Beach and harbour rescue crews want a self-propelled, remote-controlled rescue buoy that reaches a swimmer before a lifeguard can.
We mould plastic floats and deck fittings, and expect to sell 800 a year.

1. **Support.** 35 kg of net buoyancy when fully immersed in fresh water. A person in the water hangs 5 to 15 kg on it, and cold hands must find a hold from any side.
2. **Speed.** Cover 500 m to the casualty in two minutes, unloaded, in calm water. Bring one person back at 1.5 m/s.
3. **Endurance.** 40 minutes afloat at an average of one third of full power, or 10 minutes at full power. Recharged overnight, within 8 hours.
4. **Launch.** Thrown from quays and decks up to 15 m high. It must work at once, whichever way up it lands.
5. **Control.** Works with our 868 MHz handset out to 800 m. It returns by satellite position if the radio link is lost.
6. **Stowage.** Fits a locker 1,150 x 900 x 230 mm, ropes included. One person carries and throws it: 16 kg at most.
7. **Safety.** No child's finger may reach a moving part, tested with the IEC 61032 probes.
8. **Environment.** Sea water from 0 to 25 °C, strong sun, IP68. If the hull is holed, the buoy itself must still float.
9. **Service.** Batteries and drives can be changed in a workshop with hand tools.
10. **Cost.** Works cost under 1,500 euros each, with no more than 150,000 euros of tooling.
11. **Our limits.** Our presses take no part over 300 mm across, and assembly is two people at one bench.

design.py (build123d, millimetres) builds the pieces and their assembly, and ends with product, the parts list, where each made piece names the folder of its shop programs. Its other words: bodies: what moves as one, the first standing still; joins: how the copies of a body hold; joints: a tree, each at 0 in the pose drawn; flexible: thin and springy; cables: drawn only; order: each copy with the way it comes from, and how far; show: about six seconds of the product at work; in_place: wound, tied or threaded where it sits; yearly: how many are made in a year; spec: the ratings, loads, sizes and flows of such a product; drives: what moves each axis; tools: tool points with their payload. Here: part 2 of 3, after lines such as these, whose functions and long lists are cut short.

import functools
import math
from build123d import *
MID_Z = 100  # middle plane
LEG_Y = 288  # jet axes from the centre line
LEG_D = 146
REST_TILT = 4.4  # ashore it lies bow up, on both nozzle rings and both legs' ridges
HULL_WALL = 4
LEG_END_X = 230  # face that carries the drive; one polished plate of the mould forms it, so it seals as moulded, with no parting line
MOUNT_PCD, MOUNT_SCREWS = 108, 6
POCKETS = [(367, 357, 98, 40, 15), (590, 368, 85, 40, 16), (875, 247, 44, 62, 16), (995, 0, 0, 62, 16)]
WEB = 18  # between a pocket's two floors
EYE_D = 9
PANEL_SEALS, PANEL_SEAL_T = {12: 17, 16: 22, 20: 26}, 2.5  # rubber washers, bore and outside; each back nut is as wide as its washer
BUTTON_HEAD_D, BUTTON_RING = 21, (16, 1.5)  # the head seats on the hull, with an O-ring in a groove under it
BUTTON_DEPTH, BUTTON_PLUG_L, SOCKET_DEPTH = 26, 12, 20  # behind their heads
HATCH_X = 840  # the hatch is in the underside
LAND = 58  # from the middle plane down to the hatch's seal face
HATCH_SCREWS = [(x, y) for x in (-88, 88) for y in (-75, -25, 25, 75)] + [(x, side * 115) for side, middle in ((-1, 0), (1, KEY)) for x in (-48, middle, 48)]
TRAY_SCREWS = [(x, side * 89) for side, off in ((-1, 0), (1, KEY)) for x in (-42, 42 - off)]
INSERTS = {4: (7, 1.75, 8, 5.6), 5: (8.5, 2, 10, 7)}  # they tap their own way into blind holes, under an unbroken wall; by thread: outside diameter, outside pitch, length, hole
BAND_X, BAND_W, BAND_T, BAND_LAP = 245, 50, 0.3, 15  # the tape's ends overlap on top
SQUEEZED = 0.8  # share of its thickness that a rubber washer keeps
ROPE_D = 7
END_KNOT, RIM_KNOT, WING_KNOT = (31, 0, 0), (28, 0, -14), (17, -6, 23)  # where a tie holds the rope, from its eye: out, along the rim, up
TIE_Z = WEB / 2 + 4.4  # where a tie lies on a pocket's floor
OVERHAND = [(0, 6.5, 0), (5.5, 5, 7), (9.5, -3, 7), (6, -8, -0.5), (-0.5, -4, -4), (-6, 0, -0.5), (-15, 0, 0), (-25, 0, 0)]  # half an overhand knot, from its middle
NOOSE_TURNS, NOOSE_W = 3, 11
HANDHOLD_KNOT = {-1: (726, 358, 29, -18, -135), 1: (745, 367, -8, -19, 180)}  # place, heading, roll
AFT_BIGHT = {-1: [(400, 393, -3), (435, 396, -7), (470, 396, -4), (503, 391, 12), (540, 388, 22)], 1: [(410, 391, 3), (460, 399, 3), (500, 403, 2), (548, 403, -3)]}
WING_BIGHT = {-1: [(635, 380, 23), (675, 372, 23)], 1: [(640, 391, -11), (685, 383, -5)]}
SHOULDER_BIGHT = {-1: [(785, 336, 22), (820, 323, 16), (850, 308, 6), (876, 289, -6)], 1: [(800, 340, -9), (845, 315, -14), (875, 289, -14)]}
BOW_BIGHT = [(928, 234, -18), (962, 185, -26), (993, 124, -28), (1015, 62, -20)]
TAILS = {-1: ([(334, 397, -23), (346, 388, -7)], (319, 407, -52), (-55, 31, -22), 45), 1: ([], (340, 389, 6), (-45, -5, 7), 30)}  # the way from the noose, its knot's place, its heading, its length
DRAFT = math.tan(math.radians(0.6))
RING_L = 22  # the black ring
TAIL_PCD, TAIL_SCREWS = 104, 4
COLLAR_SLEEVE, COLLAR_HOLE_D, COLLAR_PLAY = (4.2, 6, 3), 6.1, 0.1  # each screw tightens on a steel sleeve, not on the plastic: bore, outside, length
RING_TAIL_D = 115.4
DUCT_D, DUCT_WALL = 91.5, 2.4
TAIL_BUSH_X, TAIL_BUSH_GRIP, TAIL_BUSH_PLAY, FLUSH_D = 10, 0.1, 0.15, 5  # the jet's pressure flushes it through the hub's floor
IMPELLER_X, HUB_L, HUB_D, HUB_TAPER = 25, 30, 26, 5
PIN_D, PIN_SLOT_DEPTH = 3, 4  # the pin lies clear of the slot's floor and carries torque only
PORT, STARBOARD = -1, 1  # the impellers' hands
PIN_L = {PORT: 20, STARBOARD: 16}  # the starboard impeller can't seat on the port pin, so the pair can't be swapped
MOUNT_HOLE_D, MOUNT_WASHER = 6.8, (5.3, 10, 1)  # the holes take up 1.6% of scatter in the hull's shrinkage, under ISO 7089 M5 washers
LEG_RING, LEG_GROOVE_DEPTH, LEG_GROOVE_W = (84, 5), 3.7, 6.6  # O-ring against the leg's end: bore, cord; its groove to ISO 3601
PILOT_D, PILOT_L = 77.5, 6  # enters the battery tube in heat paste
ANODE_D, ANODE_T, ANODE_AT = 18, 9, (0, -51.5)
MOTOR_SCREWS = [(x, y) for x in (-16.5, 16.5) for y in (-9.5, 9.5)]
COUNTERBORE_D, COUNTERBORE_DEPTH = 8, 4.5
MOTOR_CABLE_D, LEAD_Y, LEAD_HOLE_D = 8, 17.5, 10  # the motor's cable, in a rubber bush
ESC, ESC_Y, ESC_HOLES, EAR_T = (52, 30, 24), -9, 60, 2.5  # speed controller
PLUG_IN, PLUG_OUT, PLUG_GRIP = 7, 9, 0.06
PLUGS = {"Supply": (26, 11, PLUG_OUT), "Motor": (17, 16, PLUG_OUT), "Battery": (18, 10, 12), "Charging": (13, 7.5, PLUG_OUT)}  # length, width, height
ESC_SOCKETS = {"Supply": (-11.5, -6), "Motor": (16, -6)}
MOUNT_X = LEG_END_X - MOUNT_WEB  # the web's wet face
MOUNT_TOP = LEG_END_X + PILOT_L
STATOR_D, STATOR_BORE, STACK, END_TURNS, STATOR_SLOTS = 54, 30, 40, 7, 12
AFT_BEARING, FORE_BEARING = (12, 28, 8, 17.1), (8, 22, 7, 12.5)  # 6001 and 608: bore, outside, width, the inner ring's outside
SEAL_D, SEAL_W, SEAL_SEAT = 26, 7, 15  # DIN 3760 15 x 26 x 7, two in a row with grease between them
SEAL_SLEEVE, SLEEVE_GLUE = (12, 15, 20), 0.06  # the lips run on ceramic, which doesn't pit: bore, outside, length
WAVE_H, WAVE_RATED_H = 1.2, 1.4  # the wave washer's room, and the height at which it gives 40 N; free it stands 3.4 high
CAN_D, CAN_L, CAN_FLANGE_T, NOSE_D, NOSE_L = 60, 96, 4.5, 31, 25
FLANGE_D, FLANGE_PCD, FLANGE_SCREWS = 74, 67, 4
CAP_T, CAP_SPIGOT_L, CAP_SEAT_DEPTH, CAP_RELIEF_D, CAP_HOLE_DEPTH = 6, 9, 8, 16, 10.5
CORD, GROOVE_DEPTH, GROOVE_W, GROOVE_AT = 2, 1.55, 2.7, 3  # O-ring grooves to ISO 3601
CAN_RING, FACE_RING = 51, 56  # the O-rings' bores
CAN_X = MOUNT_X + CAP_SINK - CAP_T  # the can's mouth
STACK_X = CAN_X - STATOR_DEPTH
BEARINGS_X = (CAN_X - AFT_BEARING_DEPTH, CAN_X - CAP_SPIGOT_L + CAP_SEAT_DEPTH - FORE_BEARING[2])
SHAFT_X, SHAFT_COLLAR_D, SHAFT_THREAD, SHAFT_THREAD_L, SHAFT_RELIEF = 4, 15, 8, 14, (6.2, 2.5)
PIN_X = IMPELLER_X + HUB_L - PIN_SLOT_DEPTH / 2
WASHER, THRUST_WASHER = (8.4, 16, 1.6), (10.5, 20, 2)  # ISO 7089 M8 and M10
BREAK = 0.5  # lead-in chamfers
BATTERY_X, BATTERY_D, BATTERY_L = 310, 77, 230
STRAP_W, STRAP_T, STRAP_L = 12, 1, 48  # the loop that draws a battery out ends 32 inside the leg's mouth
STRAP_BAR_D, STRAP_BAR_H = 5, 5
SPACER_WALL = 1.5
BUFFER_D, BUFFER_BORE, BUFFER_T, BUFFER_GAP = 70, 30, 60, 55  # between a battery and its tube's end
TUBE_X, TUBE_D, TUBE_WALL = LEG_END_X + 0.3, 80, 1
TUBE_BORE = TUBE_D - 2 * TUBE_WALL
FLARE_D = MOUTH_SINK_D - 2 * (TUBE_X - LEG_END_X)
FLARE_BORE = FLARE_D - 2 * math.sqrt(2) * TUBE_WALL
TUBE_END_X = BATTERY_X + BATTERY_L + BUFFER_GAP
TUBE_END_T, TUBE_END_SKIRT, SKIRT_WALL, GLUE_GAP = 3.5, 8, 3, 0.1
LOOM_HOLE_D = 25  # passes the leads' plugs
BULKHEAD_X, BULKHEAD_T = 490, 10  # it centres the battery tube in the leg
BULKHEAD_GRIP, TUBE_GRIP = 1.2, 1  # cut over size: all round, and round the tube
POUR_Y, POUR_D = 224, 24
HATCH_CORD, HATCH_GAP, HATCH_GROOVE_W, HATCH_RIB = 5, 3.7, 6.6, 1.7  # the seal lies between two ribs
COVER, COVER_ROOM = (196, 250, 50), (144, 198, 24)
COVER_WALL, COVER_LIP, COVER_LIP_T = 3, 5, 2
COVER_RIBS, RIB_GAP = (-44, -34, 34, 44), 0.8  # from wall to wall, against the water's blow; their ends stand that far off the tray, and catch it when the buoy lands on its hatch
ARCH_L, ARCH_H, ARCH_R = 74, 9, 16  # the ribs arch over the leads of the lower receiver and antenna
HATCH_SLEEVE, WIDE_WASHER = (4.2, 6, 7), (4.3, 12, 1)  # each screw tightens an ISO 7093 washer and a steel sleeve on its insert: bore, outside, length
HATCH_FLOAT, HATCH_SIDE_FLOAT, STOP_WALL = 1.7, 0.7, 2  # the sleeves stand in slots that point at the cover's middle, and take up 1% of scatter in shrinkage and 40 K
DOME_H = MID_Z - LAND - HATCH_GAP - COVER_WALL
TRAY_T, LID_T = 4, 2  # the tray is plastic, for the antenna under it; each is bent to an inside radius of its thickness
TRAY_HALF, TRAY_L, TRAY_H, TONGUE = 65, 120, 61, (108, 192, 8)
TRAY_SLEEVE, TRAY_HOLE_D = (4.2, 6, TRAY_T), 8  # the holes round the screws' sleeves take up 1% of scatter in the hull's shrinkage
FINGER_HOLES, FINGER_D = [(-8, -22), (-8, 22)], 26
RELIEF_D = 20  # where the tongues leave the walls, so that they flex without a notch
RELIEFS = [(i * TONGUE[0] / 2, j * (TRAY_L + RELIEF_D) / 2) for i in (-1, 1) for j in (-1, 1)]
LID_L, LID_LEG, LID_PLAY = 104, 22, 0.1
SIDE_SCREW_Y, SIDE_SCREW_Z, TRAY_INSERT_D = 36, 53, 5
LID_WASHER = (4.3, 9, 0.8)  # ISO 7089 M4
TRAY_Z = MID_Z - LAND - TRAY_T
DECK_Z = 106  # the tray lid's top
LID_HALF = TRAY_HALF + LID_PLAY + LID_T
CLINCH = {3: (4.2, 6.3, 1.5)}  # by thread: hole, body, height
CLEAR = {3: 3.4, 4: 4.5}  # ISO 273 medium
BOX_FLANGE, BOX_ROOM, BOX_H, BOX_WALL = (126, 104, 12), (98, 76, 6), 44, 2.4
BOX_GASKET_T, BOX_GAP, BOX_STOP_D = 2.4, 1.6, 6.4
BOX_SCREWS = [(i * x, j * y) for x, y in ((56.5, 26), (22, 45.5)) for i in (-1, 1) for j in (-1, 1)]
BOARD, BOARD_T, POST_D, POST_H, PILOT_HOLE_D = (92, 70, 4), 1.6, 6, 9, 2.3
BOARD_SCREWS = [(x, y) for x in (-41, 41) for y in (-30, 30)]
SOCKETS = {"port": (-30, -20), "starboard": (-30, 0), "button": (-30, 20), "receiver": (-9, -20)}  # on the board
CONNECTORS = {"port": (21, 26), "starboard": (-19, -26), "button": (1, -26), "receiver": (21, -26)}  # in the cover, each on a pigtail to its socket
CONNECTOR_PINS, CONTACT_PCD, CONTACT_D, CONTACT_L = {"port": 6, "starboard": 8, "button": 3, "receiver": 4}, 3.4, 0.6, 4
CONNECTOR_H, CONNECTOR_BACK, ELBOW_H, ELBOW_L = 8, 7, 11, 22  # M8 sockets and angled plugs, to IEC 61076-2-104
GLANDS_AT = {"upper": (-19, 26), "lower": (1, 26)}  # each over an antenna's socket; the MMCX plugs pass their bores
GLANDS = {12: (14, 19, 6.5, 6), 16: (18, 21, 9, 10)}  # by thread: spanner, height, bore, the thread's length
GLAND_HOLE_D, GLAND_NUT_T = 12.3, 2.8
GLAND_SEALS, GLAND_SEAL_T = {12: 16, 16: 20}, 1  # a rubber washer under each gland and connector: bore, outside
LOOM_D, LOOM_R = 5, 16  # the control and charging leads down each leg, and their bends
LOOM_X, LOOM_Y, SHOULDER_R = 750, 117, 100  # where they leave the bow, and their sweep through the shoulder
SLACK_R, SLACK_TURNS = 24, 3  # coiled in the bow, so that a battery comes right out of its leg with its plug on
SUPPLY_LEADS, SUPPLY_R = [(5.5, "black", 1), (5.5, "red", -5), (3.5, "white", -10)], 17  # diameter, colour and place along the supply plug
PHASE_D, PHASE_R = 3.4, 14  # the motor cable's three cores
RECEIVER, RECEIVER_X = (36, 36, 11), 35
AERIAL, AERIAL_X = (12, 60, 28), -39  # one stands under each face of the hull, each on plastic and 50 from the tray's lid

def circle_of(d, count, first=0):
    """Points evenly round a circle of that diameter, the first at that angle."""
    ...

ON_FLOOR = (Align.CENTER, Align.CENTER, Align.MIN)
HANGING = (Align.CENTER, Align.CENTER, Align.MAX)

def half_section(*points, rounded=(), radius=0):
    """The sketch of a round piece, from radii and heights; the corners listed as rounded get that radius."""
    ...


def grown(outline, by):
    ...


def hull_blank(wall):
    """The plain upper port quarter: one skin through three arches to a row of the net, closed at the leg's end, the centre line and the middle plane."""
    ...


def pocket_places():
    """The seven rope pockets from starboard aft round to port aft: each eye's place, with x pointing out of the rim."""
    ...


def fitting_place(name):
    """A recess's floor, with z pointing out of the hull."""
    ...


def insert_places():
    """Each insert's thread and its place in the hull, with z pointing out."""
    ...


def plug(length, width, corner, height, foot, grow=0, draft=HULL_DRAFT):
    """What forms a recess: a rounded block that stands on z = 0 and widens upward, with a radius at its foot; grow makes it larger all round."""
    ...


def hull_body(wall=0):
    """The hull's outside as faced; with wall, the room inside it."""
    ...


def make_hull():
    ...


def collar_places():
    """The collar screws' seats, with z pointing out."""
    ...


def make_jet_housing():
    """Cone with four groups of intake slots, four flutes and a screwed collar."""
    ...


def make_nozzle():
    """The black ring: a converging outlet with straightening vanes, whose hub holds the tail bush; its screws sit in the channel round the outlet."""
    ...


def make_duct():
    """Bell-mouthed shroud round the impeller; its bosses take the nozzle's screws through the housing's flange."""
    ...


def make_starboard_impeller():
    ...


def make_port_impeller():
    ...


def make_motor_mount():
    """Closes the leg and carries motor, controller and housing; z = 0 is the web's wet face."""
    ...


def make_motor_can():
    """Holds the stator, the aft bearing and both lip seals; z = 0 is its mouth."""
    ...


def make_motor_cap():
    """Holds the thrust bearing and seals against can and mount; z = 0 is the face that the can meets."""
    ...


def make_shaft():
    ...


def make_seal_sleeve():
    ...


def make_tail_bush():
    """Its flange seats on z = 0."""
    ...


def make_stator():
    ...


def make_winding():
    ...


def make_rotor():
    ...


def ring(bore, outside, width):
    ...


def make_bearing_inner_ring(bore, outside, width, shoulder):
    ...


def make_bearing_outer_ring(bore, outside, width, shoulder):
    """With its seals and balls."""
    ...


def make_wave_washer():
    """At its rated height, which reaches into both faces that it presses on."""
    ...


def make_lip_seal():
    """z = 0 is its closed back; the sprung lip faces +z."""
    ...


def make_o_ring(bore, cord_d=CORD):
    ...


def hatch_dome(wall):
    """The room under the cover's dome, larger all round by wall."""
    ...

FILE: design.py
def hatch_room():
    """What the mould's core forms inside the cover."""
    dome = hatch_dome(0)
    with BuildPart() as ribs:
        with BuildSketch(Plane.XY.offset(TRAY_T - HATCH_GAP + RIB_GAP)):
            with Locations(*[(0, y) for y in COVER_RIBS]):
                Rectangle(COVER[0], COVER_WALL / 2)
        extrude(amount=DOME_H, taper=-0.6)
        with BuildSketch(Plane.XZ):
            with Locations((0, ARCH_H - ARCH_R)):
                SlotCenterToCenter(ARCH_L, 2 * ARCH_R)
        extrude(amount=COVER[1] / 2, both=True, mode=Mode.SUBTRACT)
    with BuildPart() as room:
        add(dome)
        add(ribs.part, mode=Mode.SUBTRACT)
    return room.part


def make_hatch_cover():
    """z = 0 is the floor of the seal's groove; the dome points out of the hull."""
    dome, room = hatch_dome(COVER_WALL), hatch_room()
    channel = Pos(Z=COVER_WALL) * plug(*grown(COVER, -COVER_LIP_T), COVER_LIP + 1, 1)
    slots, width = [Pos(x, -y) * Rot(Z=math.degrees(math.atan2(-y, x))) for x, y in HATCH_SCREWS], HATCH_SLEEVE[1] + 2 * HATCH_SIDE_FLOAT
    with BuildPart() as cover:
        with BuildSketch():
            RectangleRounded(*COVER)
        extrude(amount=COVER_WALL + COVER_LIP, taper=1)
        add(channel, mode=Mode.SUBTRACT)
        add(dome)
        add(room, mode=Mode.SUBTRACT)
        for inside in (0, HATCH_RIB + HATCH_GROOVE_W):
            with BuildSketch():
                RectangleRounded(*grown(COVER_ROOM, inside + HATCH_RIB))
                RectangleRounded(*grown(COVER_ROOM, inside), mode=Mode.SUBTRACT)
            extrude(amount=BREAK - HATCH_GAP, taper=1)
        for wall, taper, mode in ((STOP_WALL, 1, Mode.ADD), (0, -1, Mode.SUBTRACT)):
            with BuildSketch(Plane.XY.offset(HATCH_SLEEVE[2] - HATCH_GAP)):
                with Locations(*slots):
                    SlotCenterToCenter(2 * (HATCH_FLOAT - HATCH_SIDE_FLOAT), width + 2 * wall)
            extrude(amount=-HATCH_SLEEVE[2], taper=taper, mode=mode)
    return cover.part


def make_hatch_seal():
    """An O-ring, as it lies in the cover's groove."""
    line = grown(COVER_ROOM, HATCH_RIB + HATCH_GROOVE_W / 2)
    with BuildSketch() as groove:
        RectangleRounded(*line)
    way = groove.wire()
    with BuildPart() as seal:
        with BuildSketch(Plane(way @ 0, z_dir=way % 0)):
            Circle(HATCH_CORD / 2)
        sweep(path=way)
    return seal.part


def channel_section(plane, half, height, thick):
    """A sheet bent up at both sides: the outside half width and height."""
    with BuildSketch(plane) as section:
        for inset, mode in ((0, Mode.ADD), (thick, Mode.SUBTRACT)):
            with Locations((0, height)):
                RectangleRounded(2 * (half - inset), 2 * (height - inset), 2 * thick - inset, mode=mode)
        Rectangle(2 * half, 2 * height, mode=Mode.INTERSECT)
    return section.sketch


def make_tray():
    with BuildPart() as tray:
        extrude(channel_section(Plane.XZ, TRAY_HALF, TRAY_H, TRAY_T), TRAY_L / 2, both=True)
        fillet(tray.edges().filter_by(Axis.X).group_by(Axis.Z)[-1], TONGUE[2])
        with BuildSketch():
            RectangleRounded(*TONGUE)
            with Locations(*RELIEFS):
                Circle(RELIEF_D / 2, mode=Mode.SUBTRACT)
        extrude(amount=TRAY_T)
        with Locations(*TRAY_SCREWS):
            Hole(TRAY_HOLE_D / 2)
        with Locations(*FINGER_HOLES):
            Hole(FINGER_D / 2)
        with Locations(*[Pos(0, side * SIDE_SCREW_Y, SIDE_SCREW_Z) * Rot(Y=90) for side in (1, -1)]):
            Hole(TRAY_INSERT_D / 2)
    return tray.part


def make_tray_lid():
    """Drawn as it is bent, flanges up; turned over, it holds the control box above the waterline."""
    with BuildPart() as lid:
        extrude(channel_section(Plane.XZ, LID_HALF, LID_LEG, LID_T), LID_L / 2, both=True)
        fillet(lid.edges().filter_by(Axis.X).group_by(Axis.Z)[-1], TONGUE[2])
        with Locations(*BOX_SCREWS):
            Hole(CLINCH[3][0] / 2)
        with Locations(*[Pos(0, side * SIDE_SCREW_Y, DECK_Z - TRAY_Z - SIDE_SCREW_Z) * Rot(Y=90) for side in (1, -1)]):
            Hole(CLEAR[4] / 2)
    return lid.part


def make_battery_tube():
    """Lines the foam from the leg's mouth on, and leads the battery's heat to the motor mount; with the drive off, the battery slides out of it.
    Its aft end, on z = 0, is flared into the mouth's countersink, so that the hull takes the battery's blow when the buoy lands on its nose."""
    length = TUBE_END_X - TUBE_X
    outside, inside = ([(mouth / 2, 0), (d / 2, (mouth - d) / 2), (d / 2, length)] for mouth, d in ((FLARE_D, TUBE_D), (FLARE_BORE, TUBE_BORE)))
    with BuildPart() as tube:
        revolve(half_section(*outside, *inside[::-1]), Axis.Z)
    return tube.part


def make_tube_end():
    """Caps the battery tube, whose end lies on z = 0, and backs the buffer; the leads run over the rounded edge of its hole."""
    rim, skirt, hole, lean = TUBE_D / 2, TUBE_BORE / 2 - GLUE_GAP, LOOM_HOLE_D / 2, TUBE_END_SKIRT * DRAFT
    corners = [(skirt - SKIRT_WALL, 0), (hole, 0), (hole, TUBE_END_T)]
    outline = half_section((rim - TUBE_END_T * DRAFT, TUBE_END_T), (rim, 0), (skirt, 0), (skirt - lean, BREAK - TUBE_END_SKIRT), (skirt - lean - BREAK, -TUBE_END_SKIRT), (skirt - SKIRT_WALL + lean, -TUBE_END_SKIRT), *corners,
                           rounded=corners, radius=SKIRT_WALL / 2)
    with BuildPart() as end:
        revolve(outline, Axis.Z)
    return end.part


def make_heat_paste():
    """Fills the gap between the mount, whose face is z = 0, and the battery tube's end."""
    pilot, gap = PILOT_D / 2, TUBE_X - LEG_END_X
    with BuildPart() as paste:
        revolve(half_section((pilot, 0), (FLARE_BORE / 2, 0), (FLARE_BORE / 2, gap), (TUBE_BORE / 2, gap + (FLARE_BORE - TUBE_BORE) / 2), (TUBE_BORE / 2, PILOT_L), (pilot, PILOT_L)), Axis.Z)
    return paste.part


def make_battery_spacer():
    """Stands on the motor mount, round the speed controller, and presses the battery into its buffer."""
    return ring(BATTERY_D - 2 * SPACER_WALL, BATTERY_D, BATTERY_X - MOUNT_TOP)


def make_foam_buffer():
    """Backs the battery's forward end, round its plug, and brakes it when the buoy lands on its nose."""
    return ring(BUFFER_BORE, BUFFER_D, BUFFER_T)


def strap_plane():
    """Through the strap's bar on a battery's aft end, with z along the bar and y forward."""
    return Plane((0, 0, -STRAP_BAR_H), (1, 0, 0), (0, -1, 0))


def make_battery():
    """Thirty-six 18650 power cells in three layers between hard end caps; z = 0 is its aft end. Its socket is in the middle of the forward end, so it seats at any turn."""
    with BuildPart() as pack:
        Cylinder(BATTERY_D / 2, BATTERY_L, align=ON_FLOOR)
        chamfer(pack.edges().sort_by(Axis.Z)[-1], 2)
        with BuildSketch(strap_plane()):
            Circle(STRAP_BAR_D / 2)
        extrude(amount=STRAP_W / 2 + 1, both=True)
        with GridLocations(0, STRAP_W + 4, 1, 2):
            Box(STRAP_BAR_D + 2, 3, STRAP_BAR_H + STRAP_BAR_D / 2 + 1, align=HANGING)
    return socketed(pack.part, ("Battery", Pos(Z=BATTERY_L)))


def make_pull_strap():
    """A loop of webbing, sewn shut round the battery's bar."""
    with BuildPart() as strap:
        with BuildSketch(strap_plane()):
            span = STRAP_L - STRAP_BAR_H - STRAP_BAR_D / 2 - STRAP_T
            with Locations((0, -span / 2)):
                SlotCenterToCenter(span, STRAP_BAR_D + 2 * STRAP_T, rotation=90)
                SlotCenterToCenter(span, STRAP_BAR_D, rotation=90, mode=Mode.SUBTRACT)
        extrude(amount=STRAP_W / 2, both=True)
    return strap.part


def make_control_box_base():
    """The cover stands on the stops round its screws, which limit the gasket's squeeze."""
    with BuildPart() as base:
        with BuildSketch():
            RectangleRounded(*BOX_FLANGE)
        extrude(amount=BOX_WALL)
        with Locations(*BOX_SCREWS):
            Cone(BOX_STOP_D / 2 + 0.2, BOX_STOP_D / 2 - 0.1, BOX_WALL + BOX_GAP, align=ON_FLOOR)
            Cone(CLEAR[3] / 2, CLEAR[3] / 2 + 0.1, BOX_WALL + BOX_GAP, align=ON_FLOOR, mode=Mode.SUBTRACT)
        with Locations((0, 0, BOX_WALL)), Locations(*BOARD_SCREWS):
            Cone(POST_D / 2 + 0.2, POST_D / 2, POST_H, align=ON_FLOOR)
            Cone(PILOT_HOLE_D / 2, PILOT_HOLE_D / 2 + POST_H * DRAFT, POST_H, align=ON_FLOOR, mode=Mode.SUBTRACT)
    return base.part


def control_hood(wall):
    """The room in the control box, larger all round by wall."""
    with BuildPart() as hood:
        with BuildSketch():
            RectangleRounded(*grown(BOX_ROOM, wall))
        extrude(amount=BOX_H + wall, taper=2)
        fillet(hood.faces().sort_by(Axis.Z)[-1].edges(), 1.5 + wall)
    return hood.part


def make_control_box_cover():
    hood, room = control_hood(BOX_WALL), control_hood(0)
    with BuildPart() as cover:
        with BuildSketch():
            RectangleRounded(*BOX_FLANGE)
            with Locations(*BOX_SCREWS):
                Circle(CLEAR[3] / 2, mode=Mode.SUBTRACT)
        extrude(amount=BOX_WALL)
        add(hood)
        flange = cover.faces().filter_by(Plane.XY).sort_by(Axis.Z)[1]
        fillet(flange.inner_wires().sort_by(SortBy.LENGTH)[-1].edges(), BOX_WALL / 2)
        add(room, mode=Mode.SUBTRACT)
        with Locations(*GLANDS_AT.values(), *CONNECTORS.values()):
            Hole(GLAND_HOLE_D / 2)
    return cover.part


def make_control_box_gasket():
    with BuildPart() as gasket:
        with BuildSketch():
            RectangleRounded(*BOX_FLANGE)
            RectangleRounded(*BOX_ROOM, mode=Mode.SUBTRACT)
            with Locations(*BOX_SCREWS):
                Circle(BOX_STOP_D / 2 + 0.2, mode=Mode.SUBTRACT)
        extrude(amount=BOX_GASKET_T)
    return gasket.part


def make_control_board():
    with BuildPart() as board:
        with BuildSketch():
            RectangleRounded(*BOARD)
            with Locations(*BOARD_SCREWS):
                Circle(3.2 / 2, mode=Mode.SUBTRACT)
        extrude(amount=BOARD_T)
    return board.part


def potted_unit(size, holes=0):
    """A bought block; with holes, on a base with two ears that far apart."""
    with BuildPart() as unit:
        with BuildSketch():
            RectangleRounded(size[0], size[1], 1.5)
        extrude(amount=size[2])
        chamfer(unit.faces().sort_by(Axis.Z)[-1].edges(), 1)
        if holes:
            with BuildSketch():
                SlotCenterToCenter(holes, 9)
                with GridLocations(holes, 0, 2, 1):
                    Circle(CLEAR[3] / 2, mode=Mode.SUBTRACT)
            extrude(amount=EAR_T)
    return unit.part


def make_plug(kind, less=0):
    """Two bevelled corners key it in its socket, which is smaller by less."""
    length, width, height = PLUGS[kind]
    with BuildPart() as body:
        with BuildSketch() as nose:
            Rectangle(length - 2 - less, width - 2 - less)
            chamfer(nose.vertices().group_by(Axis.X)[0], width / 5)
        extrude(amount=-PLUG_IN)
        chamfer(body.faces().sort_by(Axis.Z)[0].edges(), BREAK)
        with BuildSketch():
            RectangleRounded(length, width, 2)
        extrude(amount=height)
    return body.part


def socketed(blank, *sockets):
    """A bought unit with sockets, each given by its kind and place."""
    rooms = [place * make_plug(kind, PLUG_GRIP) for kind, place in sockets]
    with BuildPart() as unit:
        add(blank)
        add(rooms, mode=Mode.SUBTRACT)
    return unit.part


def make_speed_controller():
    return socketed(potted_unit(ESC, ESC_HOLES), *((kind, Pos(*spot, ESC[2])) for kind, spot in ESC_SOCKETS.items()))


def make_lower_receiver():
    return potted_unit(RECEIVER)


def make_radio_aerial():
    return potted_unit(AERIAL)


def hexagon(flats, z=0):
    with BuildSketch(Plane.XY.offset(z)) as sketch:
        RegularPolygon(flats / 2, 6, major_radius=False)
    return sketch.sketch


def make_gland(thread):
    flats, height, bore, length = GLANDS[thread]
    with BuildPart() as gland:
        revolve(half_section((0, -length), (thread / 2, -length), (thread / 2, height - 2.5), (bore / 2 + 1, height), (0, height)), Axis.Z)
        extrude(hexagon(flats), 4.5)
        extrude(hexagon(flats, 6), 8)
        Hole(bore / 2)
    return gland.part


def make_box_connector(pins):
    """Goes in from behind the panel, which lies on z = 0."""
    with BuildPart() as shell:
        revolve(half_section((0, 2), (4, 2), (4, CONNECTOR_H), (6, CONNECTOR_H), (6, 0), (8, 0), (8, -3), (4.5, -3), (4.5, -CONNECTOR_BACK), (0, -CONNECTOR_BACK)), Axis.Z)
        with Locations((0, 0, 2)), PolarLocations(CONTACT_PCD / 2, pins):  # the contacts stand evenly
            Hole(CONTACT_D / 2 + 0.05, CONTACT_L)
    return shell.part


def make_box_plug(pins):
    """Its threaded ring seats on z = 0; the lead leaves along x."""
    with BuildPart() as elbow:
        revolve(half_section((0, -5), (4, -5), (4, 0), (5, 0), (5, ELBOW_H + 4), (4, ELBOW_H + 5), (0, ELBOW_H + 5)), Axis.Z)
        with BuildSketch(Plane.YZ):
            with Locations((0, ELBOW_H)):
                Circle(3.8)
        extrude(amount=ELBOW_L)
        with Locations((0, 0, -5)), PolarLocations(CONTACT_PCD / 2, pins):
            Cylinder(CONTACT_D / 2, CONTACT_L, align=HANGING)
    return elbow.part


def make_panel_nut(thread, flats, thick=3):
    with BuildPart() as nut:
        extrude(hexagon(flats), -thick)
        Hole(thread / 2)
    return nut.part


def make_vent():
    with BuildPart() as vent:
        extrude(hexagon(17), 3)
        revolve(half_section((0, 7), (6.5, 7), (8, 5.5), (8, 0), (6, 0), (6, -10), (3, -10), (3, 0), (0, 0)), Axis.Z)
    return vent.part


def button_tabs(less=0):
    with BuildPart() as tabs:
        with Locations((0, 0, -BUTTON_DEPTH)), GridLocations(4, 0, 3, 1):
            Box(0.5 - less, 2.8 - less, PLUG_IN, align=HANGING)
    return tabs.solids()


def make_button_body():
    head, cord_d, tabs = BUTTON_HEAD_D / 2, BUTTON_RING[1], button_tabs()
    groove, depth = 8 + 1.3 * cord_d, 0.75 * cord_d
    with BuildPart() as body:
        revolve(half_section((0, -3), (6.1, -3), (6.1, 2), (head - BREAK, 2), (head, 2 - BREAK), (head, 0), (groove, 0), (groove, depth), (8, depth), (8, -15), (7, -15), (7, -BUTTON_DEPTH), (0, -BUTTON_DEPTH)), Axis.Z)
        add(tabs)
    return body.part


def make_button_plug():
    """Pushes on the button's tabs once the back nut is tight."""
    tabs = button_tabs(PLUG_GRIP)
    with BuildPart() as body:
        with Locations((0, 0, -BUTTON_DEPTH)):
            Cylinder(7.5, BUTTON_PLUG_L, align=HANGING)
        add(tabs, mode=Mode.SUBTRACT)
    return body.part


def make_button():
    with BuildPart() as button:
        with Locations((0, 0, -0.5)):
            Cylinder(6, 2.8, align=ON_FLOOR)
        fillet(button.edges().sort_by(Axis.Z)[-1], 0.25)
    return button.part


def charging_sockets():
    """In the charging socket's back, one for each battery."""
    return [Pos(0, side * 4, -SOCKET_DEPTH) * Rot(X=180) for side in (1, -1)]


def make_charging_socket():
    with BuildPart() as socket:
        revolve(half_section((0, 4), (7.5, 4), (7.5, 10), (10, 10), (10, 3), (13.5, 3), (13.5, 0), (10, 0), (10, -12), (9.4, -12), (9.4, -SOCKET_DEPTH), (0, -SOCKET_DEPTH)), Axis.Z)
        with Locations((0, 0, 4)), GridLocations(6, 6, 2, 2):
            Hole(1, 8)
    return socketed(socket.part, *(("Charging", place) for place in charging_sockets()))


def make_socket_cap():
    with BuildPart() as cap:
        revolve(half_section((0, 10), (13, 10), (14.5, 8.5), (14.5, 0), (10, 0), (10, 8), (0, 8)), Axis.Z)
        with PolarLocations(15.5, 12):
            Cylinder(2, 10, align=ON_FLOOR, mode=Mode.SUBTRACT)
    return cap.part


def leg_section(x, wall):
    """The upper half of the port leg's section at x, about the jet's axis, a wall's thickness under the skin."""
    cut = Plane((x, LEG_Y, 0), (0, 1, 0), (1, 0, 0))
    return cut.to_local_coords(section(hull_blank(wall), cut).face())


def make_bulkhead():
    """Dams the foam: soft sheet, cut over the leg's inside section, that is rolled up to pass the hatch. The resin goes in, and the air out, by the smaller hole."""
    upper = leg_section(BULKHEAD_X + BULKHEAD_T / 2, HULL_WALL - BULKHEAD_GRIP)
    with BuildPart() as bulkhead:
        with BuildSketch():
            add(upper)
            mirror(about=Plane.XZ)
            Circle(TUBE_D / 2 - TUBE_GRIP, mode=Mode.SUBTRACT)
            with Locations((POUR_Y - LEG_Y, 0)):
                Circle(POUR_D / 2, mode=Mode.SUBTRACT)
        extrude(amount=BULKHEAD_T)
    return bulkhead.part


@functools.cache
def make_port_foam():
    """Beds the battery tube, and fills the leg up to the bulkhead; the aft rope pocket keys it. It is poured with the hull standing on its legs, and a mandrel, screwed to the leg's end, in the tube."""
    room = hull_body(HULL_WALL)
    with BuildPart() as leg:
        with BuildSketch(Plane.YZ):
            with Locations((LEG_Y, 0)):
                Circle(LEG_D)
                Circle(TUBE_D / 2, mode=Mode.SUBTRACT)
        extrude(amount=BULKHEAD_X)
    with BuildPart() as foam:
        add(room, clean=False)
        add(leg.part, clean=False, mode=Mode.INTERSECT)
    return foam.part


def make_starboard_foam():
    return make_port_foam().mirror(Plane.XZ)


def make_reflective_band():
    r = (LEG_D + 0.1) / 2
    with BuildPart() as band:
        with BuildSketch():
            Circle(r + 2 * BAND_T)
            Rectangle(BAND_LAP, LEG_D, align=(Align.CENTER, Align.MIN), mode=Mode.INTERSECT)
            Circle(r + BAND_T)
            Circle(r, mode=Mode.SUBTRACT)
        extrude(amount=BAND_W)
    return band.part


def cord(points):
    """A length of rope through these points, in two tangent arcs from each to the next."""
    spots = [Vector(point) for point in points]
    steps = [b - a for a, b in zip(spots, spots[1:])]
    headings = [(a / a.length**2 + b / b.length**2).normalized() for a, b in zip(steps[:1] + steps, steps + steps[-1:])]
    arcs = []
    for spot, step, first, last in zip(spots, steps, headings, headings[1:]):
        ahead = step.dot(first + last)
        arm = step.length**2 / (ahead + math.sqrt(ahead**2 + 2 * (1 - first.dot(last)) * step.length**2))
        joint = spot + (step + (first - last) * arm) / 2
        arcs += [Edge.make_tangent_arc(spot, first, joint), Edge.make_tangent_arc(joint, step - (first + last) * arm, spot + step)]
    with BuildPart() as rope:
        with BuildSketch(Plane(spots[0], z_dir=headings[0])):
            Circle(ROPE_D / 2)
        sweep(path=Wire(arcs), clean=False)
    return rope.part


def tie(knot, enter, wrap, before, after):
    """A short cord through an eye and round the rim, wrapped on the grab rope by that angle."""
    r, half, steps = ROPE_D + 0.1, (ROPE_D + 0.4) * wrap / 720, wrap // 55
    coil = [Vector(knot) + (r * math.cos(a), half * (2 * k / steps - 1), r * math.sin(a)) for k in range(steps + 1) for a in [math.radians(enter - wrap * k / steps)]]
    bend = [(0.4, 0, 0.1), (0.5, 0, 4), (0.9, 0, WEB / 2 - 1.5), (2.5, 0.6, WEB / 2 + 2.8)]
    length = cord([*[(u, -v, w) for u, v, w in bend], *before, *coil, *after, (7, 1, -TIE_Z), *[(u, v, -w) for u, v, w in bend[::-1]]])
    with BuildPart() as loop:
        add(length, clean=False)
        with Locations((bend[0][0], 0)):
            Cylinder(EYE_D / 2 - bend[0][0], 3)  # the stitched splice of its ends
    return loop.part


def make_end_tie():
    return tie(END_KNOT, 55, 830, [(7, -1, TIE_Z), (17, -6, TIE_Z), (27, -9, 11)], [(27, 9, -11), (17, 6, -TIE_Z)])


def make_rim_tie():
    return tie(RIM_KNOT, 15, 475, [(7, -1, TIE_Z), (16, -3, 11.5), (25, -5, 2)], [(17, 6, -17)])


def make_wing_tie():
    return tie(WING_KNOT, 120, 480, [(5, -7, 15), (7.5, -12.5, 21)], [(24, 1, 10), (23.5, 2, -2), (21, 2, -9), (15, 2, -TIE_Z)])

def rope_side(side):
    """The grab rope's way from one tail to the nose."""
    laid = lambda points: [Vector(x, side * y, z) for x, y, z in points]

    def through(pocket, knot):
        x, y, heading, *_ = pocket
        return laid((Pos(x, y) * Rot(Z=heading) * Pos(knot[0], side * knot[1] + v, knot[2])).position for v in (12, 0, -12))

    *spot, heading, roll = HANDHOLD_KNOT[side]
    overhand = laid((Pos(*spot) * Rot(Z=heading) * Rot(X=roll) * Pos(point)).position for point in OVERHAND[:0:-1] + [(-u, v, -w) for u, v, w in OVERHAND])
    way, knot, lie, eye = TAILS[side]
    r = pitch = ROPE_D + 0.4
    length = NOOSE_TURNS * pitch
    wraps = [(pitch * k / 6, -r * math.cos(k * math.pi / 3), r * math.sin(k * math.pi / 3)) for k in range(2, 6 * NOOSE_TURNS)]
    stub = [(-11, -24, r + 3), (-3, -11, r + 1), (1, -2, r)]
    end = length + eye
    loop = [(length + 2, -r - 1, -1), (length + 9, -r - 1.5, 1), (end - 14, -NOOSE_W, 0), (end - 6, 0.5 - NOOSE_W, 0), (end, 0.5 - NOOSE_W / 2, 0), (end - 6, 1, 0), (end - 14, 1, 0), (length + 2, 0, 0), (length / 2, 0, 0), (0, 0, 0)]
    frame = Plane(knot, lie, Vector(lie).cross(Vector(0, 0, 1).cross(Vector(lie)))).location * Rot(X=0 if side < 0 else 120)
    noose = laid((frame * Pos(point)).position for point in stub + wraps + loop)
    return [*noose, *laid(way), *through(POCKETS[0], END_KNOT), *laid(AFT_BIGHT[side]), *through(POCKETS[1], WING_KNOT if side < 0 else RIM_KNOT), *laid(WING_BIGHT[side]), *overhand,
            *laid(SHOULDER_BIGHT[side]), *through(POCKETS[2], RIM_KNOT), *laid(BOW_BIGHT), *through(POCKETS[3], RIM_KNOT)[:2]]


def make_grab_rope():
    return cord(rope_side(-1) + rope_side(1)[-2::-1])


HEADS = {"ISO4762": {3: (5.5, 3, 2.5), 4: (7, 4, 3), 5: (8.5, 5, 4)}, "ISO7380": {4: (7.6, 2.2, 2.5)}}  # by thread: head, height, key


def make_screw(standard, d, length):
    head, height, key = HEADS[standard][d]
    with BuildPart() as screw:
        with BuildSketch(Plane.XZ):
            with BuildLine():
                shoulder, crown = ((head / 2, 0.9 * height), (0.45 * head, height)) if standard == "ISO4762" else ((head / 2, 0.15 * height), (0.62 * key, height))
                Polyline(crown, (0, height), (0, -length), (0.38 * d, -length), (d / 2, 0.12 * d - length), (d / 2, 0), (head / 2, 0), shoulder)
                RadiusArc(crown, shoulder, head / 2)
            make_face()
        revolve(axis=Axis.Z)
        extrude(hexagon(key, height), -0.55 * height, mode=Mode.SUBTRACT)
    return screw.part


def make_tapping_screw(length):
    with BuildPart() as screw:
        revolve(half_section((0, 2.4), (1.8, 2.4), (2.75, 1.4), (2.75, 0), (1.45, 0), (1.45, 2.3 - length), (0.3, -length), (0, -length)), Axis.Z)
        with BuildSketch(Plane.XY.offset(2.4)):
            Rectangle(3, 0.7)
            Rectangle(0.7, 3)
        extrude(amount=-1.3, mode=Mode.SUBTRACT)
    return screw.part


def make_lock_nut():
    with BuildPart() as nut:
        extrude(hexagon(13), 6.8)
        with Locations((0, 0, 6.8)):
            Cone(6.1, 5.2, 2.4, align=ON_FLOOR)
        Hole(SHAFT_THREAD / 2)
    return nut.part


def make_clinch_nut(thread):
    shank, body, height = CLINCH[thread]
    with BuildPart() as nut:
        Cylinder(body / 2, height, align=ON_FLOOR)
        Cylinder(shank / 2, 0.9, align=HANGING)
        Hole(thread / 2)
    return nut.part


def make_tray_insert():
    with BuildPart() as insert:
        Cylinder(TRAY_INSERT_D / 2, TRAY_T, align=HANGING)
        Hole(4 / 2)  # M4
    return insert.part


def make_insert(thread):
    d, _, length, hole = INSERTS[thread]
    with BuildPart() as insert:
        Cylinder(d / 2, length, align=HANGING)
        chamfer(insert.edges().sort_by(Axis.Z)[0], (d - hole + BREAK) / 2)
        Hole(thread / 2)
    return insert.part


def make_drive_pin(hand):
    with BuildPart() as pin:
        Cylinder(PIN_D / 2, PIN_L[hand], align=ON_FLOOR)
        chamfer(pin.edges().filter_by(GeomType.CIRCLE), 0.3)
    return pin.part


MIDDLE = Pos(Z=MID_Z)
RESTING = Rot(Y=-REST_TILT) * Pos(Z=RING_TAIL_D / 2 - MID_Z)  # from level onto the ground
OVER = Rot(X=180)
JETS = [Pos(0, side * LEG_Y, MID_Z) * Plane.YZ.location for side in (1, -1)]  # port, starboard
ON_LAND = Pos(HATCH_X, 0, MID_Z - LAND) * OVER
COVER_PLACE = ON_LAND * Pos(Z=HATCH_GAP)
DECK = Pos(HATCH_X, 0, DECK_Z)
BOX_FLOOR = DECK * Pos(Z=BOX_WALL)
BOX_COVER = BOX_FLOOR * Pos(Z=BOX_GAP)
BOX_TOP = BOX_COVER * Pos(Z=BOX_H + BOX_WALL)
UNDER_TRAY = Pos(HATCH_X, 0, TRAY_Z) * OVER
GLAND_LIFT = SQUEEZED * GLAND_SEAL_T
BUTTON_PLACE, VENT_PLACE = (MIDDLE * fitting_place(name) for name in ("button", "vent"))
PANEL_LIFT = SQUEEZED * PANEL_SEAL_T
SOCKET_PLACE = MIDDLE * fitting_place("socket") * Pos(Z=PANEL_LIFT)
PANEL_GRIP = HULL_WALL + PANEL_LIFT - 0.2  # from a recess's floor to the back nut, set for a wall on the thin side


def in_jets(piece, *places):
    return [jet * place * piece for jet in JETS for place in places or [Location()]]


def plug_place(kind):
    return Pos(0, ESC_Y, MOUNT_TOP + ESC[2]) * Pos(ESC_SOCKETS[kind])


def side_places(half):
    """On the carrier's fore and aft faces, with z pointing out."""
    return [Pos(HATCH_X + way * half, side * SIDE_SCREW_Y, TRAY_Z + SIDE_SCREW_Z) * Rot(Y=90 * way) for way in (1, -1) for side in (1, -1)]


def connector_place(name):
    """In the box's cover, turned so that its plug's lead points outboard."""
    x, y = CONNECTORS[name]
    return BOX_COVER * Pos(x, y, BOX_H - GLAND_LIFT) * Rot(Z=math.copysign(90, y))


def box_plug_place(name):
    return connector_place(name) * Pos(Z=CONNECTOR_H)


if __name__ == "__main__":
    inserts = {thread: make_insert(thread) for thread in INSERTS}
    panel_seals = {bore: ring(bore, outside, PANEL_SEAL_T) for bore, outside in PANEL_SEALS.items()}
    gland_seals = {bore: ring(bore, outside, GLAND_SEAL_T) for bore, outside in GLAND_SEALS.items()}
    bulkhead, aerial, lid_washer = make_bulkhead(), make_radio_aerial(), ring(*LID_WASHER)
    connectors = {name: connector_place(name) * make_box_connector(pins) for name, pins in CONNECTOR_PINS.items()}
    box_plugs = {name: box_plug_place(name) * make_box_plug(pins) for name, pins in CONNECTOR_PINS.items()}
    charging_plug, clinch_nut, tray_insert = make_plug("Charging"), make_clinch_nut(3), make_tray_insert()
    hatch_sleeve, tray_sleeve, wide_washer = ring(*HATCH_SLEEVE), ring(*TRAY_SLEEVE), ring(*WIDE_WASHER)
    end_tie, rim_tie = make_end_tie(), make_rim_tie()
    small_gland, gland_nut, board_screw = make_gland(12), make_panel_nut(12, 15, GLAND_NUT_T), make_tapping_screw(9.5)
    m3x10, m4x12 = make_screw("ISO4762", 3, 10), make_screw("ISO4762", 4, 12)
    hatch_screw, tray_screw, lid_screw = (make_screw("ISO7380", 4, length) for length in (14, 10, 8))
    assembly = Compound(children=[
        MIDDLE * make_hull(),  # Hull-1
        *[MIDDLE * place * inserts[4] for thread, place in insert_places() if thread == 4],  # Insert M4
        *[MIDDLE * place * inserts[5] for thread, place in insert_places() if thread == 5],  # Insert M5
        *in_jets(make_battery_tube(), Pos(Z=TUBE_X)),  # Battery tube
        *in_jets(make_tube_end(), Pos(Z=TUBE_END_X)),  # Tube end
        *[jet * Pos(Z=BULKHEAD_X) * Rot(Z=turn) * bulkhead for jet, turn in zip(JETS, (0, 180))],  # Bulkhead
        MIDDLE * make_port_foam(),  # Port foam-1
        MIDDLE * make_starboard_foam(),  # Starboard foam-1
        *in_jets(make_foam_buffer(), Pos(Z=TUBE_END_X - BUFFER_T)),  # Foam buffer
        *in_jets(make_battery(), Pos(Z=BATTERY_X)),  # Battery
        *in_jets(make_pull_strap(), Pos(Z=BATTERY_X)),  # Pull strap
        *in_jets(make_plug("Battery"), Pos(Z=BATTERY_X + BATTERY_L)),  # Battery plug
        *in_jets(make_battery_spacer(), Pos(Z=MOUNT_TOP)),  # Battery spacer
        *in_jets(make_reflective_band(), Pos(Z=BAND_X)),  # Reflective band
        MIDDLE * make_grab_rope(),  # Grab rope-1
        *[MIDDLE * place * end_tie for place in pocket_places()[::6]],  # End rope tie
        MIDDLE * pocket_places()[1] * make_wing_tie(),  # Wing rope tie-1
        *[MIDDLE * place * rim_tie for place in pocket_places()[2:6]],  # Rim rope tie
        BUTTON_PLACE * make_button_body(),  # Power switch body-1
        BUTTON_PLACE * make_button(),  # Power switch button-1
        BUTTON_PLACE * Pos(Z=0.375 * BUTTON_RING[1]) * make_o_ring(*BUTTON_RING),  # Button O-ring-1
        BUTTON_PLACE * Pos(Z=-PANEL_GRIP) * make_panel_nut(16, PANEL_SEALS[16]),  # Power switch nut-1
        BUTTON_PLACE * Pos(Z=-PANEL_GRIP) * panel_seals[16],  # Sealing washer 16-1
        BUTTON_PLACE * make_button_plug(),  # Button plug-1
        SOCKET_PLACE * make_charging_socket(),  # Charging socket-1
        SOCKET_PLACE * Pos(Z=-PANEL_LIFT - PANEL_GRIP) * make_panel_nut(20, PANEL_SEALS[20]),  # Charging socket nut-1
        *[SOCKET_PLACE * Pos(Z=-z) * panel_seals[20] for z in (PANEL_SEAL_T, PANEL_LIFT + PANEL_GRIP)],  # Sealing washer 20
        *[SOCKET_PLACE * place * charging_plug for place in charging_sockets()],  # Charging plug
        SOCKET_PLACE * Pos(Z=3) * make_socket_cap(),  # Charging socket cap-1
        VENT_PLACE * make_vent(),  # Membrane vent-1
        VENT_PLACE * Pos(Z=-PANEL_GRIP) * panel_seals[12],  # Sealing washer 12-1
        VENT_PLACE * Pos(Z=-PANEL_GRIP) * make_panel_nut(12, PANEL_SEALS[12]),  # Vent nut-1
        *in_jets(make_jet_housing()),  # Jet housing
        *in_jets(make_nozzle()),  # Nozzle
        *in_jets(make_tail_bush(), Pos(Z=TAIL_BUSH_X)),  # Tail bush
        *in_jets(make_duct()),  # Duct
        *in_jets(make_tapping_screw(13), *[Pos(*spot, RING_L - DUCT_WALL) * OVER for spot in circle_of(TAIL_PCD, TAIL_SCREWS, 45)]),  # Nozzle screw
        *in_jets(ring(*COLLAR_SLEEVE), *[place * OVER for place in collar_places()]),  # Collar sleeve
        *in_jets(make_screw("ISO7380", 4, 10), *collar_places()),  # Collar screw
        *in_jets(make_motor_mount(), Pos(Z=MOUNT_X)),  # Motor mount
        *in_jets(make_o_ring(*LEG_RING), Pos(Z=LEG_END_X - LEG_GROOVE_DEPTH / 2)),  # Mount O-ring
        *in_jets(make_heat_paste(), Pos(Z=LEG_END_X)),  # Heat paste
        *in_jets(ring(CLEAR[4], ANODE_D, ANODE_T), Pos(*ANODE_AT, MOUNT_X - ANODE_T)),  # Anode
        *in_jets(make_screw("ISO4762", 4, 14), Pos(*ANODE_AT, MOUNT_X - ANODE_T) * OVER),  # Anode screw
        *in_jets(ring(*MOUNT_WASHER), *[Pos(*spot, MOUNT_X) * OVER for spot in circle_of(MOUNT_PCD, MOUNT_SCREWS)]),  # Mount washer
        *in_jets(make_screw("ISO4762", 5, 14), *[Pos(*spot, MOUNT_X - MOUNT_WASHER[2]) * OVER for spot in circle_of(MOUNT_PCD, MOUNT_SCREWS)]),  # Mount screw
        *in_jets(make_motor_can(), Pos(Z=CAN_X)),  # Motor can
        *in_jets(make_motor_cap(), Pos(Z=CAN_X)),  # Motor cap
        *in_jets(ring(MOTOR_CABLE_D, LEAD_HOLE_D + 0.4, CAP_SPIGOT_L + CAP_T), Pos(0, LEAD_Y, CAN_X - CAP_SPIGOT_L)),  # Cable bush
        *in_jets(m3x10, *[Pos(*spot, CAN_X - CAN_FLANGE_T) * OVER for spot in circle_of(FLANGE_PCD, FLANGE_SCREWS, 45)]),  # Can screw
        *in_jets(m4x12, *[Pos(*spot, MOUNT_TOP - COUNTERBORE_DEPTH) for spot in MOTOR_SCREWS]),  # Cap screw
        *in_jets(make_o_ring(CAN_RING), Pos(Z=CAN_X - GROOVE_AT - GROOVE_W / 2)),  # Can O-ring
        *in_jets(make_o_ring(FACE_RING), Pos(Z=CAN_X + CAP_T - GROOVE_DEPTH / 2)),  # Face O-ring
        *in_jets(make_stator(), Pos(Z=STACK_X)),  # Motor stator
        *in_jets(make_winding(), Pos(Z=STACK_X)),  # Motor winding
        *in_jets(make_rotor(), Pos(Z=STACK_X)),  # Motor rotor
        *in_jets(make_shaft(), Pos(Z=SHAFT_X)),  # Shaft
        *in_jets(make_bearing_inner_ring(*AFT_BEARING), Pos(Z=BEARINGS_X[0])),  # Aft bearing inner ring
        *in_jets(make_bearing_outer_ring(*AFT_BEARING), Pos(Z=BEARINGS_X[0])),  # Aft bearing outer ring
        *in_jets(make_bearing_inner_ring(*FORE_BEARING), Pos(Z=BEARINGS_X[1])),  # Fore bearing inner ring
        *in_jets(make_bearing_outer_ring(*FORE_BEARING), Pos(Z=BEARINGS_X[1])),  # Fore bearing outer ring
        *in_jets(make_wave_washer(), Pos(Z=BEARINGS_X[0] - (WAVE_H + WAVE_RATED_H) / 2)),  # Wave washer
        *in_jets(make_seal_sleeve(), Pos(Z=BEARINGS_X[0] - SEAL_SLEEVE[2])),  # Seal sleeve
        *in_jets(make_lip_seal(), *[Pos(Z=CAN_X - CAN_L + SEAL_SEAT - k * SEAL_W) * OVER for k in (0, 1)]),  # Lip seal
        *in_jets(ring(*THRUST_WASHER), Pos(Z=IMPELLER_X + HUB_L)),  # Thrust washer
        JETS[0] * Pos(-PIN_L[PORT] / 2, 0, PIN_X) * Rot(Y=90) * make_drive_pin(PORT),  # Port drive pin-1
        JETS[1] * Pos(-PIN_L[STARBOARD] / 2, 0, PIN_X) * Rot(Y=90) * make_drive_pin(STARBOARD),  # Starboard drive pin-1
        JETS[0] * Pos(Z=IMPELLER_X) * make_port_impeller(),  # Port impeller-1
        JETS[1] * Pos(Z=IMPELLER_X) * make_starboard_impeller(),  # Starboard impeller-1
        *in_jets(ring(*WASHER), Pos(Z=IMPELLER_X) * OVER),  # Hub washer
        *in_jets(make_lock_nut(), Pos(Z=IMPELLER_X - WASHER[2]) * OVER),  # Hub nut
        *in_jets(gland_seals[16], Pos(0, LEAD_Y, MOUNT_TOP)),  # Gland washer 16
        *in_jets(make_gland(16), Pos(0, LEAD_Y, MOUNT_TOP + GLAND_LIFT)),  # Mount gland
        *in_jets(make_speed_controller(), Pos(0, ESC_Y, MOUNT_TOP)),  # Speed controller
        *in_jets(make_plug("Supply"), plug_place("Supply")),  # Supply plug
        *in_jets(make_plug("Motor"), plug_place("Motor")),  # Motor plug
        *in_jets(make_screw("ISO4762", 3, 8), *[Pos(way * ESC_HOLES / 2, ESC_Y, MOUNT_TOP + EAR_T) for way in (1, -1)]),  # Controller screw
        COVER_PLACE * make_hatch_cover(),  # Hatch cover-1
        COVER_PLACE * Pos(Z=-HATCH_GAP / 2) * make_hatch_seal(),  # Hatch seal-1
        *[ON_LAND * Pos(x, -y) * hatch_sleeve for x, y in HATCH_SCREWS],  # Hatch sleeve
        *[ON_LAND * Pos(x, -y, HATCH_SLEEVE[2]) * wide_washer for x, y in HATCH_SCREWS],  # Hatch washer
        *[ON_LAND * Pos(x, -y, HATCH_SLEEVE[2] + WIDE_WASHER[2]) * hatch_screw for x, y in HATCH_SCREWS],  # Hatch screw
        Pos(HATCH_X, 0, TRAY_Z) * make_tray(),  # Tray-1
        *[ON_LAND * Pos(x, -y) * tray_sleeve for x, y in TRAY_SCREWS],  # Tray sleeve
        *[UNDER_TRAY * Pos(x, -y) * wide_washer for x, y in TRAY_SCREWS],  # Tray washer
        *[UNDER_TRAY * Pos(x, -y, WIDE_WASHER[2]) * tray_screw for x, y in TRAY_SCREWS],  # Tray screw
        *[place * tray_insert for place in side_places(TRAY_HALF)],  # Tray insert
        DECK * OVER * make_tray_lid(),  # Tray lid-1
        *[place * lid_washer for place in side_places(LID_HALF)],  # Lid washer
        *[place * Pos(Z=LID_WASHER[2]) * lid_screw for place in side_places(LID_HALF)],  # Lid screw
        *[DECK * Pos(*spot, -LID_T) * OVER * clinch_nut for spot in BOX_SCREWS],  # Clinch nut M3
        DECK * make_control_box_base(),  # Control box base-1
        BOX_FLOOR * Pos(Z=POST_H) * make_control_board(),  # Control board-1
        *[BOX_FLOOR * Pos(*spot, POST_H + BOARD_T) * board_screw for spot in BOARD_SCREWS],  # Board screw
        BOX_FLOOR * make_control_box_gasket(),  # Control box gasket-1
        BOX_COVER * make_control_box_cover(),  # Control box cover-1
        *[BOX_COVER * Pos(*spot, BOX_WALL) * m3x10 for spot in BOX_SCREWS],  # Box screw
        *[BOX_TOP * Pos(spot) * gland_seals[12] for spot in GLANDS_AT.values()],  # Gland washer 12
        *[BOX_TOP * Pos(*spot, GLAND_LIFT) * small_gland for spot in GLANDS_AT.values()],  # Box gland
        *[BOX_COVER * Pos(*spot, BOX_H) * gland_nut for spot in GLANDS_AT.values()],  # Gland nut
        *[BOX_COVER * Pos(*spot, BOX_H) * OVER * gland_seals[12] for spot in CONNECTORS.values()],  # Connector washer
        connectors["port"],  # Box connector-1
        connectors["starboard"],  # Starboard box connector-1
        connectors["button"],  # Button box connector-1
        connectors["receiver"],  # Receiver box connector-1
        *[BOX_TOP * Pos(spot) * OVER * gland_nut for spot in CONNECTORS.values()],  # Connector nut
        box_plugs["port"],  # Box plug-1
        box_plugs["starboard"],  # Starboard box plug-1
        box_plugs["button"],  # Button box plug-1
        box_plugs["receiver"],  # Receiver box plug-1
        UNDER_TRAY * Pos(RECEIVER_X) * make_lower_receiver(),  # Lower satellite receiver-1
        *[face * Pos(AERIAL_X) * aerial for face in (BOX_TOP, UNDER_TRAY)],  # Radio antenna
    ])
    for child in assembly.children:
        child.move(RESTING)


X, Y, Z = Vector(1, 0, 0), Vector(0, 1, 0), Vector(0, 0, 1)


def at_rest(*point):
    """A point of the level buoy, as the buoy lies."""
    return [round(v, 3) for v in (RESTING * Pos(*point)).position]


def tilted(*way):
    """A direction or a move in the level buoy, as the buoy lies."""
    return [round(v, 6) for v in Vector(*way).rotate(Axis.Y, -REST_TILT)]


def cable(d, colour, *way):
    """A cable through (point, heading) pairs."""
    return {"d": d, "finish": f"{colour} rubber", "through": [["hull", at_rest(point), tilted(Vector(heading).normalized())] for point, heading in way]}


def run(start, heading, radius, *moves):
    """A way of straights (lengths) and quarter bends (new headings)."""
    way = [(Vector(start), heading)]
    for move in moves:
        point, heading = way[-1]
        way.append((point + (heading + move) * radius, move) if isinstance(move, Vector) else (point + heading * move, heading))
    return way


def backward(way):
    return [(point, -heading) for point, heading in way[::-1]]


def onward(way, radius, *moves):
    return way + run(*way[-1], radius, *moves)[1:]


def coiled(way, inward, radius, quarters, end):
    """A way carried on to end by that many quarter turns of slack."""
    heading = way[-1][1]
    coil = run(*way[-1], radius, *[(inward, -heading, -inward, heading)[k % 4] for k in range(quarters)])
    advance = Vector(end) - coil[-1][0]
    return way + [(point + advance * k / quarters, ahead) for k, (point, ahead) in enumerate(coil)][1:]


def down_the_leg(side, lane):
    """From the bow through the shoulder to the battery's plug; lane counts outboard."""
    return run((LOOM_X + lane, side * LOOM_Y, MID_Z), Y * side, SHOULDER_R + lane, LEG_Y - LOOM_Y - SHOULDER_R, -X, LOOM_X - SHOULDER_R - BATTERY_X - BATTERY_L - PLUGS["Battery"][2])


def supply_lead(side, across):
    """From the supply plug once round the pull strap into the battery."""
    start = (JETS[side < 0] * plug_place("Supply") * Pos(across, 0, PLUG_OUT)).position
    turn = coiled(run(start, X, SUPPLY_R, Z), Y, SUPPLY_R + SUPPLY_LEADS[0][2] - across, 4, (BATTERY_X - SUPPLY_R, start.Y, start.Z + SUPPLY_R))
    return onward(turn, SUPPLY_R, X)


def on_board(spot):
    return (BOX_FLOOR * Pos(*spot, POST_H + BOARD_T)).position


def pigtail(name, out, reach, rise):
    """From a socket on the board to its connector, in a loop that lets the cover lie beside the box."""
    start, end, radius = on_board(SOCKETS[name]), (BOX_COVER * Pos(*CONNECTORS[name], BOX_H - GLAND_LIFT - CONNECTOR_BACK)).position, 8
    ahead, up = (end - start).dot(out), end.Z - start.Z
    aside = end - start - out * ahead - Z * up
    return cable(2.5, "grey", *run(start, Z, radius, rise, out, reach, aside.normalized(), aside.length - 2 * radius, -out, reach - ahead, Z, up - rise - 2 * radius))


def from_box(name, radius, *moves):
    """A lead from its plug on the control box."""
    place = box_plug_place(name) * Pos(ELBOW_L, 0, ELBOW_H)
    return run(place.position, Plane(place).x_dir, radius, *moves)


def from_fitting(place, radius, heading):
    """A lead from a plug behind the bow's inner wall, to the end of its first bend."""
    return run(place.position, Plane(place).z_dir, radius, heading)


def motor_cables(side):
    """Sheathed from the winding through the gland, then core by core to the plug."""
    start, end = Vector(STACK_X + STACK + END_TURNS, side * LEG_Y, MID_Z + LEAD_Y), (JETS[side < 0] * plug_place("Motor") * Pos(Z=PLUG_OUT)).position
    fork = Vector(MOUNT_TOP + GLAND_LIFT + GLANDS[16][1] + 2, start.Y, start.Z)
    span = end - Vector(end.X, start.Y, start.Z)
    over = span.normalized()
    cores = [run(fork - over * lane, X, PHASE_R + lane, end.X - fork.X, over, span.length - 2 * PHASE_R, -X) for lane in (-PHASE_D, 0, PHASE_D)]
    return [cable(MOTOR_CABLE_D, "black", (start, X), (fork, X)), *(cable(PHASE_D, "black", *core) for core in cores)]


def harness():
    lane, edge, under = LOOM_D / 2 + 0.1, HATCH_X + LID_HALF + 2.6, TRAY_Z - RECEIVER[2] / 2
    leads = []
    for side, name, socket in zip((1, -1), ("port", "starboard"), charging_sockets()):
        y, z, quarters = side * (LOOM_Y - LOOM_R), MID_Z + LOOM_R, 4 * SLACK_TURNS
        control = from_box(name, LOOM_R, 19, -Z, 40)
        control = coiled(control, X, SLACK_R, quarters, (control[-1][0].X, y, z))
        charge = from_fitting(SOCKET_PLACE * socket * Pos(Z=PLUG_OUT), LOOM_R, -Z)
        if side < 0:
            charge = coiled(charge, X, SLACK_R, quarters, (LOOM_X - lane, y, z))
        else:
            charge = coiled(onward(charge, LOOM_R, Y, 96, X), Z, SLACK_R, quarters - 1, (LOOM_X - lane, y, z))
        leads += [
            *(cable(d, colour, *supply_lead(side, across)) for d, colour, across in SUPPLY_LEADS),
            *motor_cables(side),
            cable(LOOM_D, "white", *onward(control, LOOM_R, -X), ((LOOM_X + lane + LOOM_R, y, MID_Z), -X), *down_the_leg(side, lane)),
            cable(LOOM_D, "black", *charge, *down_the_leg(side, -lane)),
        ]
    button = from_fitting(BUTTON_PLACE * OVER * Pos(Z=BUTTON_DEPTH + BUTTON_PLUG_L), 12, Z)
    upper, lower = (run(on_board(spot), Z, 10, BOX_H + 14, Y, 14) for spot in GLANDS_AT.values())
    beneath = lambda x, y: backward(run((HATCH_X + x, y, under), Y * math.copysign(1, y), 12, 44 - abs(y), X, edge - HATCH_X - x - 24, Z, DECK_Z - under))
    return [
        *leads,
        pigtail("port", X, 53, 10.5), pigtail("starboard", X, 30, 5.5), pigtail("button", X, 32, 8), pigtail("receiver", Y, 20, 3),
        cable(3.5, "grey", *from_box("button", 16, 34, -X, 54, Y, 120, -Z), *backward(button)),
        cable(3.5, "blue", *from_box("receiver", 12, X, edge - HATCH_X - CONNECTORS["receiver"][0] - 24, -Z), *beneath(RECEIVER_X, -RECEIVER[1] / 2)),
        cable(3, "black", *onward(upper, 10, -Z, 4, -X, -Y, 20)),
        cable(3, "black", *onward(lower, 10, X, 10), *backward(run((edge, 60, DECK_Z + 64), Z, 10, -X)), *beneath(AERIAL_X, AERIAL[1] / 2)),
    ]


def copies(name, first, last=None):
    return [f"{name}-{k}" for k in (range(first, last + 1) if last else range(1, first + 1))]


def put(names, way, travel):
    return {"put": [names] if isinstance(names, str) else names, "from": tilted(way), "travel": travel}


def group(name, *steps):
    return {"group": name, "steps": list(steps)}


TIES = [*copies("End rope tie", 2), "Wing rope tie-1", *copies("Rim rope tie", 4)]
IMPELLERS = {1: "Port impeller-1", 2: "Starboard impeller-1"}
PINS = {1: "Port drive pin-1", 2: "Starboard drive pin-1"}
FOAMS = {1: "Port foam-1", 2: "Starboard foam-1"}
HULL_INSERTS = copies("Insert M4", len(HATCH_SCREWS + TRAY_SCREWS)), copies("Insert M5", 2 * MOUNT_SCREWS)
AXES = {1: "port impeller", 2: "starboard impeller"}
BOX_PORTS = {"port": "Box", "starboard": "Starboard box", "button": "Button box", "receiver": "Receiver box"}


def share(name, each, n):
    """The copies of a piece that belong to drive n."""
    return copies(name, each * (n - 1) + 1, each * n)
